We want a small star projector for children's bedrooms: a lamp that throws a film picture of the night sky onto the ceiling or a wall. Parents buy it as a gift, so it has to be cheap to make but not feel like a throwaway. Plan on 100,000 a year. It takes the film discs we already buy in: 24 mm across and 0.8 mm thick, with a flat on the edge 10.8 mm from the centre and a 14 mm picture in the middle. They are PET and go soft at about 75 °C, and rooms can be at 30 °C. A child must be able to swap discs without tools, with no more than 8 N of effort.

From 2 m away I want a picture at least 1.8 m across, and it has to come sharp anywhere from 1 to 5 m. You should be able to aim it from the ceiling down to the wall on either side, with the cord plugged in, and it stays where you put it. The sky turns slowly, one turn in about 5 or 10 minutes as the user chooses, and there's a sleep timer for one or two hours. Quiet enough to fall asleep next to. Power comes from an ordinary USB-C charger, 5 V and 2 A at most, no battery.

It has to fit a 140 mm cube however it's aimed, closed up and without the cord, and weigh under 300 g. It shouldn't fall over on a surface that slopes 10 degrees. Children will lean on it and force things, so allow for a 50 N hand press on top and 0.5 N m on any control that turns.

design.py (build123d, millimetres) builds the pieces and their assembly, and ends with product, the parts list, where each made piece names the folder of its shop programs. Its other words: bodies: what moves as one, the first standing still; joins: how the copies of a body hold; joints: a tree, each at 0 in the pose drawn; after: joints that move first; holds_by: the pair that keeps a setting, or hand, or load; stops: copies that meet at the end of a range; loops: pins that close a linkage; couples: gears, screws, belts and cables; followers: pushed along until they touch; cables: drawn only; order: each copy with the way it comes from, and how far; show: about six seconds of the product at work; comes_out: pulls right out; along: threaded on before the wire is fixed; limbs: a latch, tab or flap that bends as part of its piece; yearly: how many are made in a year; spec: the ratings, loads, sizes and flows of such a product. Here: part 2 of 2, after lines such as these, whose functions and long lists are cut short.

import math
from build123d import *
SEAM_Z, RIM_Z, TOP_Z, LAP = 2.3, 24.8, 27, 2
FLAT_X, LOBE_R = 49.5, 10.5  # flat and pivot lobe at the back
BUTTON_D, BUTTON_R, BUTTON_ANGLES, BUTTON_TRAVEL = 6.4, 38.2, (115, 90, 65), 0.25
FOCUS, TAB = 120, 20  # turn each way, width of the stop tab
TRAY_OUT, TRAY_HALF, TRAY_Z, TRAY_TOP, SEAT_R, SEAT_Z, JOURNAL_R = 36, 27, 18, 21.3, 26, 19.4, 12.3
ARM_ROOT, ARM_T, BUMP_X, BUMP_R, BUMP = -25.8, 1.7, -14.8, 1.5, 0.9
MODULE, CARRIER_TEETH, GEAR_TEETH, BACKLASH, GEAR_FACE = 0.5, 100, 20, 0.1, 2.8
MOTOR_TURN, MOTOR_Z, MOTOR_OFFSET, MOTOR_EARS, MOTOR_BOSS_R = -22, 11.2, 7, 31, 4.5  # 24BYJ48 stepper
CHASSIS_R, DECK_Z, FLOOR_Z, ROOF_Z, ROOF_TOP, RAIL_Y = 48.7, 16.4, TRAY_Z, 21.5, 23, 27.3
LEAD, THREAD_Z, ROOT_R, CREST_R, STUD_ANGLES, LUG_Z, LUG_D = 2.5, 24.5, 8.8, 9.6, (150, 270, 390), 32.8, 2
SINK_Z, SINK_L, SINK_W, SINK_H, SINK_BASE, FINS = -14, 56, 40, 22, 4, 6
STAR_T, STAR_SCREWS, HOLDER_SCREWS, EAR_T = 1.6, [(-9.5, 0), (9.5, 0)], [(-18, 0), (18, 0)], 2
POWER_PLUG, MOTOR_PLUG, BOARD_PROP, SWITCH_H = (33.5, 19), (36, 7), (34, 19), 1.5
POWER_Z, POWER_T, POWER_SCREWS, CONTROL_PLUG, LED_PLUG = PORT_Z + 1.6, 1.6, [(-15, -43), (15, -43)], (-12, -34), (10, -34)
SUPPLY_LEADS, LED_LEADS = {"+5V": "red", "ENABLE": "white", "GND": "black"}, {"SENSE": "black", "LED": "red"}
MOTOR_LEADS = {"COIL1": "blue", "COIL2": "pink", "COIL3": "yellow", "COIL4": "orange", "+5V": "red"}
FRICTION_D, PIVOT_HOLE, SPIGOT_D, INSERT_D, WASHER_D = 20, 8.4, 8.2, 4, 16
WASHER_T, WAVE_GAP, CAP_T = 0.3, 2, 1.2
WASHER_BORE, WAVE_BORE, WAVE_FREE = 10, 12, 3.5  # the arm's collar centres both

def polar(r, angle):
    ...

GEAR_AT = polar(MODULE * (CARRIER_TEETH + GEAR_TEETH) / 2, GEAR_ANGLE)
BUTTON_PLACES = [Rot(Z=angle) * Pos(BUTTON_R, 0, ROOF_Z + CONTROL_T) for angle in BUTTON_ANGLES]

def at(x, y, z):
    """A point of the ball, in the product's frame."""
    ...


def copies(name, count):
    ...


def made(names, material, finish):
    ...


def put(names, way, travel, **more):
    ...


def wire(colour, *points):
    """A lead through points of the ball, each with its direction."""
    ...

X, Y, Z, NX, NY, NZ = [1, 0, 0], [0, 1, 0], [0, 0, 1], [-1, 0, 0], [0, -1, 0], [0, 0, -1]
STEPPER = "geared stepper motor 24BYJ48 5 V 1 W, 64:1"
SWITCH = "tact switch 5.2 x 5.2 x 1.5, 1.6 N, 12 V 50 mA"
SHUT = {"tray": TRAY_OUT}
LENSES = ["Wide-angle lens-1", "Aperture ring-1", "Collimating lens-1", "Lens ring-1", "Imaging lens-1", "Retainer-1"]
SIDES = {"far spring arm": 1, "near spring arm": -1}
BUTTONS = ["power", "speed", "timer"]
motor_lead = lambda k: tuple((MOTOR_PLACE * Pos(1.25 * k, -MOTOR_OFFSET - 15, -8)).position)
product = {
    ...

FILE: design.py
    "pieces": {
        **made(["Stand", "Arm cover", "Lower shell", "Upper shell", "Top plate", "Button", "Focus dome", "Tray", "Knob", "Chassis"], "ABS", "#ebe8e6 plastic"),
        **made(["Lens mount", "Barrel", "Lens ring", "Retainer", "Aperture ring"], "ABS", "black plastic"),
        **made(["Condenser holder", "Condenser spacer"], "PC", "black plastic"),
        **made(["Wide-angle lens", "Collimating lens", "Imaging lens"], "acrylic", "clear"),
        **made(["Lower condenser", "Upper condenser"], "PC", "clear"),
        **made(["Carrier"], "acetal (POM)", "black plastic"),
        **made(["Drive gear"], "PA6", "white plastic"),
        **made(["Friction washer"], "PET", "white plastic"),
        **made(["Foam pad"], "foam", "black plastic"),
        **made(["Heat sink"], "aluminium 6063-T6", "aluminium"),
        **made(["Control board", "Power board"], "FR4", "green plastic"),
        "Motor": {"bought": STEPPER, "finish": "zinc steel", "material": "steel", "grams": 26},
        "Motor shaft": {"bought": STEPPER, "finish": "brass", "material": "brass", "grams": 2},
        "LED": {"bought": "LED 5 W white 6500 K on 20 mm aluminium star, run at 3.1 V 0.66 A", "finish": "white plastic", "material": "aluminium", "grams": 1.5},
        "Tact switch": {"bought": SWITCH, "finish": "black plastic", "grams": 0.1},
        "Switch stem": {"bought": SWITCH, "finish": "brass", "grams": 0.02},
        "Film disc": {"bought": "colour film disc 24 x 0.8, framed, image 14", "finish": "#1b2458 plastic", "material": "PET", "grams": 0.4},
        **{name: {"bought": "TAPPING 2.2x6.5"} for name in ("Chassis screw", "Board screw", "Mount screw")},
        **{name: {"bought": "TAPPING 2.2x9.5"} for name in ("Shell screw", "Holder screw")},
        "Motor screw": {"bought": "TAPPING 2.6x6.5"},
        "Sink screw": {"bought": "ISO7045 M2.5x6"},
        "Pivot screw": {"bought": "ISO7380 M3x6"},
        "Insert": {"bought": "INSERT M3x6"},
        "Washer": {"bought": f"shim washer DIN 988 {WASHER_BORE} x {WASHER_D} x {WASHER_T}", "finish": "steel", "material": "steel", "grams": 0.3},
        "Wave washer": {"bought": f"wave spring washer {WAVE_BORE} x {WASHER_D}, 4 turns of 0.3 strip, 3.5 waves, free {WAVE_FREE}, 80 N at {WAVE_GAP}",
                        "finish": "blackened steel", "material": "spring steel", "grams": 0.8},
        "Cap washer": {"bought": "fender washer 3.2 x 16 x 1.2", "finish": "zinc steel", "material": "steel", "grams": 1.8},
        "Foot": {"bought": "FOOT 10x3"},
    },
    "bodies": {
        "stand": ["Stand-1"],
        "ball": [f"{name}-1" for name in ("Lower shell", "Upper shell", "Top plate", "Chassis", "Control board", "Power board", "Lens mount", "Condenser holder", "Lower condenser",
                                          "Condenser spacer", "Upper condenser", "Heat sink", "LED", "Motor", "Insert", "Cap washer", "Pivot screw")]
        + [copy for name, count in {"Shell screw": 4, "Chassis screw": 4, "Board screw": 5, "Mount screw": 3, "Holder screw": 3, "Sink screw": 4, "Motor screw": 2, "Tact switch": 3, "Foam pad": 3}.items()
           for copy in copies(name, count)],
        "tray": ["Tray-1", "Knob-1"],
        "carrier": ["Carrier-1", "Film disc-1"],
        "gear": ["Drive gear-1", "Motor shaft-1"],
        "dome": ["Focus dome-1"],
        "barrel": ["Barrel-1", *LENSES],
        **{name: [f"Button-{k}", f"Switch stem-{k}"] for k, name in enumerate(BUTTONS, 1)},  # a cap only stands on its stem, and can lift off it
    },
    "joins": [["Knob-1", "Tray-1", "glue"], ["Retainer-1", "Barrel-1", "glue"], ["Drive gear-1", "Motor shaft-1", "press"], ["Film disc-1", "Carrier-1", "rests"],
              ["Arm cover-1", "Stand-1", "glue"], ["Insert-1", "Lower shell-1", "press"], ["Upper condenser-1", "Condenser holder-1", "glue"],
              *[[pad, "Lens mount-1", "glue"] for pad in copies("Foam pad", 3)],
              *[[foot, "Stand-1", "glue"] for foot in copies("Foot", 3)], *[[switch, "Control board-1", "solder"] for switch in copies("Tact switch", 3)]],
    "joints": [
        {"name": "tilt", "type": "hinge", "on": "stand", "moves": "ball", "at": at(FLAT_X, 0, 0), "axis": X, "holds_by": ["Friction washer-1", "Lower shell-1"]},
        {"name": "tray", "type": "slide", "on": "ball", "moves": "tray", "at": at(-TRAY_OUT, 0, TRAY_Z), "axis": X, "range": [-57, TRAY_OUT], "comes_out": True},
        {"name": "motor", "type": "hinge", "on": "ball", "moves": "gear", "at": at(*GEAR_AT, MOTOR_Z), "axis": Z, "after": SHUT},
        {"name": "sky", "type": "hinge", "on": "tray", "moves": "carrier", "at": at(-TRAY_OUT, 0, SEAT_Z), "axis": Z, "after": SHUT},
        {"name": "focus", "type": "hinge", "on": "ball", "moves": "dome", "at": at(0, 0, ROOF_TOP), "axis": Z, "range": [-FOCUS, FOCUS], "holds_by": ["Foam pad-1", "Focus dome-1"]},
        {"name": "barrel", "type": "screw", "on": "ball", "moves": "barrel", "at": at(0, 0, THREAD_Z), "axis": Z, "pitch": LEAD, "range": [-FOCUS, FOCUS]},
        *[{"name": name, "type": "slide", "on": "ball", "moves": name, "at": at(*place.position), "axis": NZ, "range": [0, BUTTON_TRAVEL]} for name, place in zip(BUTTONS, BUTTON_PLACES)],
    ],
    "stops": [{"joint": "tray", "at": TRAY_OUT, "between": ["Tray-1", "Chassis-1"]},
              *[{"joint": "focus", "at": end, "between": ["Focus dome-1", "Lens mount-1"]} for end in (-FOCUS, FOCUS)]],
    "loops": [{"between": ["dome", "barrel"], "type": "slot", "along": Z, "at": at(ROOT_R + 2.5, 0, LUG_Z), "axis": X}],
    # The wheels mesh only with the tray shut; with it open the motor runs free and the carrier turns by hand
    "couples": [{"follows": "sky", "drive": "motor", "ratio": -GEAR_TEETH / CARRIER_TEETH, "between": ["Carrier-1", "Drive gear-1"]}],
    "limbs": [{"name": name, "of": "Tray-1", "box": [[ARM_ROOT, min(ys := (side * (TRAY_HALF - ARM_T - 0.4), side * 29)), TRAY_Z - 1], [BUMP_X + 2, max(ys), TRAY_TOP + 1]],
               "at": at(ARM_ROOT - TRAY_OUT, side * (TRAY_HALF - ARM_T / 2), TRAY_Z), "axis": [0, 0, -side], "range": [0, 4]} for name, side in SIDES.items()],
    "followers": [{"joint": name, "between": ["Tray-1", "Chassis-1"], "toward": -1} for name in SIDES],
    "cables": [  # each harness ends in a plug on its board's header
        *[wire(colour, ((CONTROL_PLUG[1], 2 * k - CONTROL_PLUG[0], POWER_Z + POWER_T), Z), ((-43, 4, k), NY), ((-28, 4, 1 + k), Y), ((-26, 22, 2 + k), [0.7, 0.7, 0]), ((0, 31, 3 + k), X),
               ((POWER_PLUG[0], POWER_PLUG[1] - 1.25 * k, 11), Z), ((POWER_PLUG[0], POWER_PLUG[1] - 1.25 * k, ROOF_Z), Z))
          for k, colour in enumerate(SUPPLY_LEADS.values(), -1)],
        *[wire(colour, ((LED_PLUG[1], 2 * k - 1 - LED_PLUG[0], POWER_Z + POWER_T), Z), ((-20 + k, -30 + k, 1 - k), [0.7, -0.7, 0]), ((0, -46 + 1.5 * k, 1 - k), X), ((9 - 1.5 * k, -38, 1 - k), Y),
               ((1 - 2 * k, -22, -6), [0, 0.7, -0.7]), ((*polar(15, -86 - 8 * k), SINK_Z + 2), Y), ((*polar(7, -60 - 60 * k), SINK_Z + STAR_T), Y))
          for k, colour in enumerate(LED_LEADS.values())],  # the loop lets the LED be plugged in before the shells close
        *[wire(colour, (motor_lead(k), [-0.4, -0.9, 0]), ((0, -34, 8 + k), NX), ((-30, -15, 8 + k), Y), ((-30, 15, 8 + k), Y), ((0, 27, 8 + k), X), ((38, 17, 6 + k), NY),
               ((MOTOR_PLUG[0], MOTOR_PLUG[1] - 1.25 * k, 13), Z), ((MOTOR_PLUG[0], MOTOR_PLUG[1] - 1.25 * k, ROOF_Z), Z))
          for k, colour in enumerate(MOTOR_LEADS.values(), -2)],
    ],

    "order": [
        {"group": "lens", "steps": [{"put": ["Barrel-1"]}, *[put(copy, NZ, 15) for copy in LENSES]]},
        {"group": "focus unit", "steps": [{"put": ["Lens mount-1"]}, put("@lens", Z, 10, lead=LEAD, at=at(0, 0, 0)), put(copies("Foam pad", 3), Z, 15)]},
        {"group": "lamp", "steps": [{"put": ["Heat sink-1"]}, put("LED-1", Z, 10), put(copies("Sink screw", 2), Z, 10), put("Condenser holder-1", Z, 15), put(copies("Sink screw", 4)[2:], Z, 30),
                                    *[put(f"{name}-1", Z, 25) for name in ("Lower condenser", "Condenser spacer", "Upper condenser")]]},
        {"group": "keys", "steps": [{"put": ["Control board-1"]}, *[put([f"Tact switch-{k}", f"Switch stem-{k}"], Z, 5) for k in (1, 2, 3)]]},
        {"group": "works", "steps": [{"put": ["Chassis-1"]}, put(["Motor-1", "Motor shaft-1"], NZ, 40), put(copies("Motor screw", 2), NZ, 30), put("Drive gear-1", Z, 10),
                                     put("@lamp", NZ, 35), put(copies("Holder screw", 3), NZ, 35),
                                     put("@focus unit", Z, 10), put(copies("Mount screw", 3), Z, 15), put("@keys", Z, 15), put(copies("Board screw", 3), Z, 15)]},
        {"group": "bowl", "steps": [{"put": ["Lower shell-1"]}, put("Insert-1", X, 10), {"put": ["Power board-1"], "path": [[3, 0, 0], [0, 0, 35]]}, put(copies("Board screw", 5)[3:], Z, 30)]},
        {"put": ["Top plate-1"]}, put("Upper shell-1", NZ, 10), put(copies("Button", 3), NZ, 30), put("Focus dome-1", NZ, 40),
        put("@works", NZ, 45), put(copies("Chassis screw", 4), NZ, 60), put("@bowl", NZ, 50), put(copies("Shell screw", 4), NZ, 55),
        {"group": "stand", "steps": [{"put": ["Stand-1"]}, put(copies("Foot", 3), NZ, 10)]},
        put("Friction washer-1", X, 10), put("@stand", X, 100), put("Washer-1", X, 10), put("Wave washer-1", X, 10), put("Cap washer-1", X, 10),
        put("Pivot screw-1", X, 20), put("Arm cover-1", X, 20),
        {"group": "drawer", "steps": [{"put": ["Tray-1"]}, put("Knob-1", NX, 10), put("Carrier-1", Z, 10), put("Film disc-1", Z, 10)]},
        put("@drawer", NX, 62),
    ],
    "show": [{"move": SHUT, "seconds": 1.2}, {"move": {"power": BUTTON_TRAVEL}, "seconds": 0.2}, {"light": True, "move": {"power": 0}, "seconds": 0.3},
             {"move": {"tilt": 35}, "seconds": 1}, {"move": {"focus": FOCUS}, "seconds": 1}, {"move": {"motor": 900}, "seconds": 2.5, "steady": True}],
    "spec": {"volts": 5, "watts": 5, "size": [None, 124, 107], "grams": 263,
             "loads": [{"on": "Top plate-1", "newtons": 50, "way": NZ, "at": at(0, 0, TOP_Z)}, {"joint": "focus", "newton_metres": 0.5}],
             "work": [{"drive": "motor", "by": "motor", "out": "sky", "travel": 72, "newtons": 2, "rated": 30}]},
}
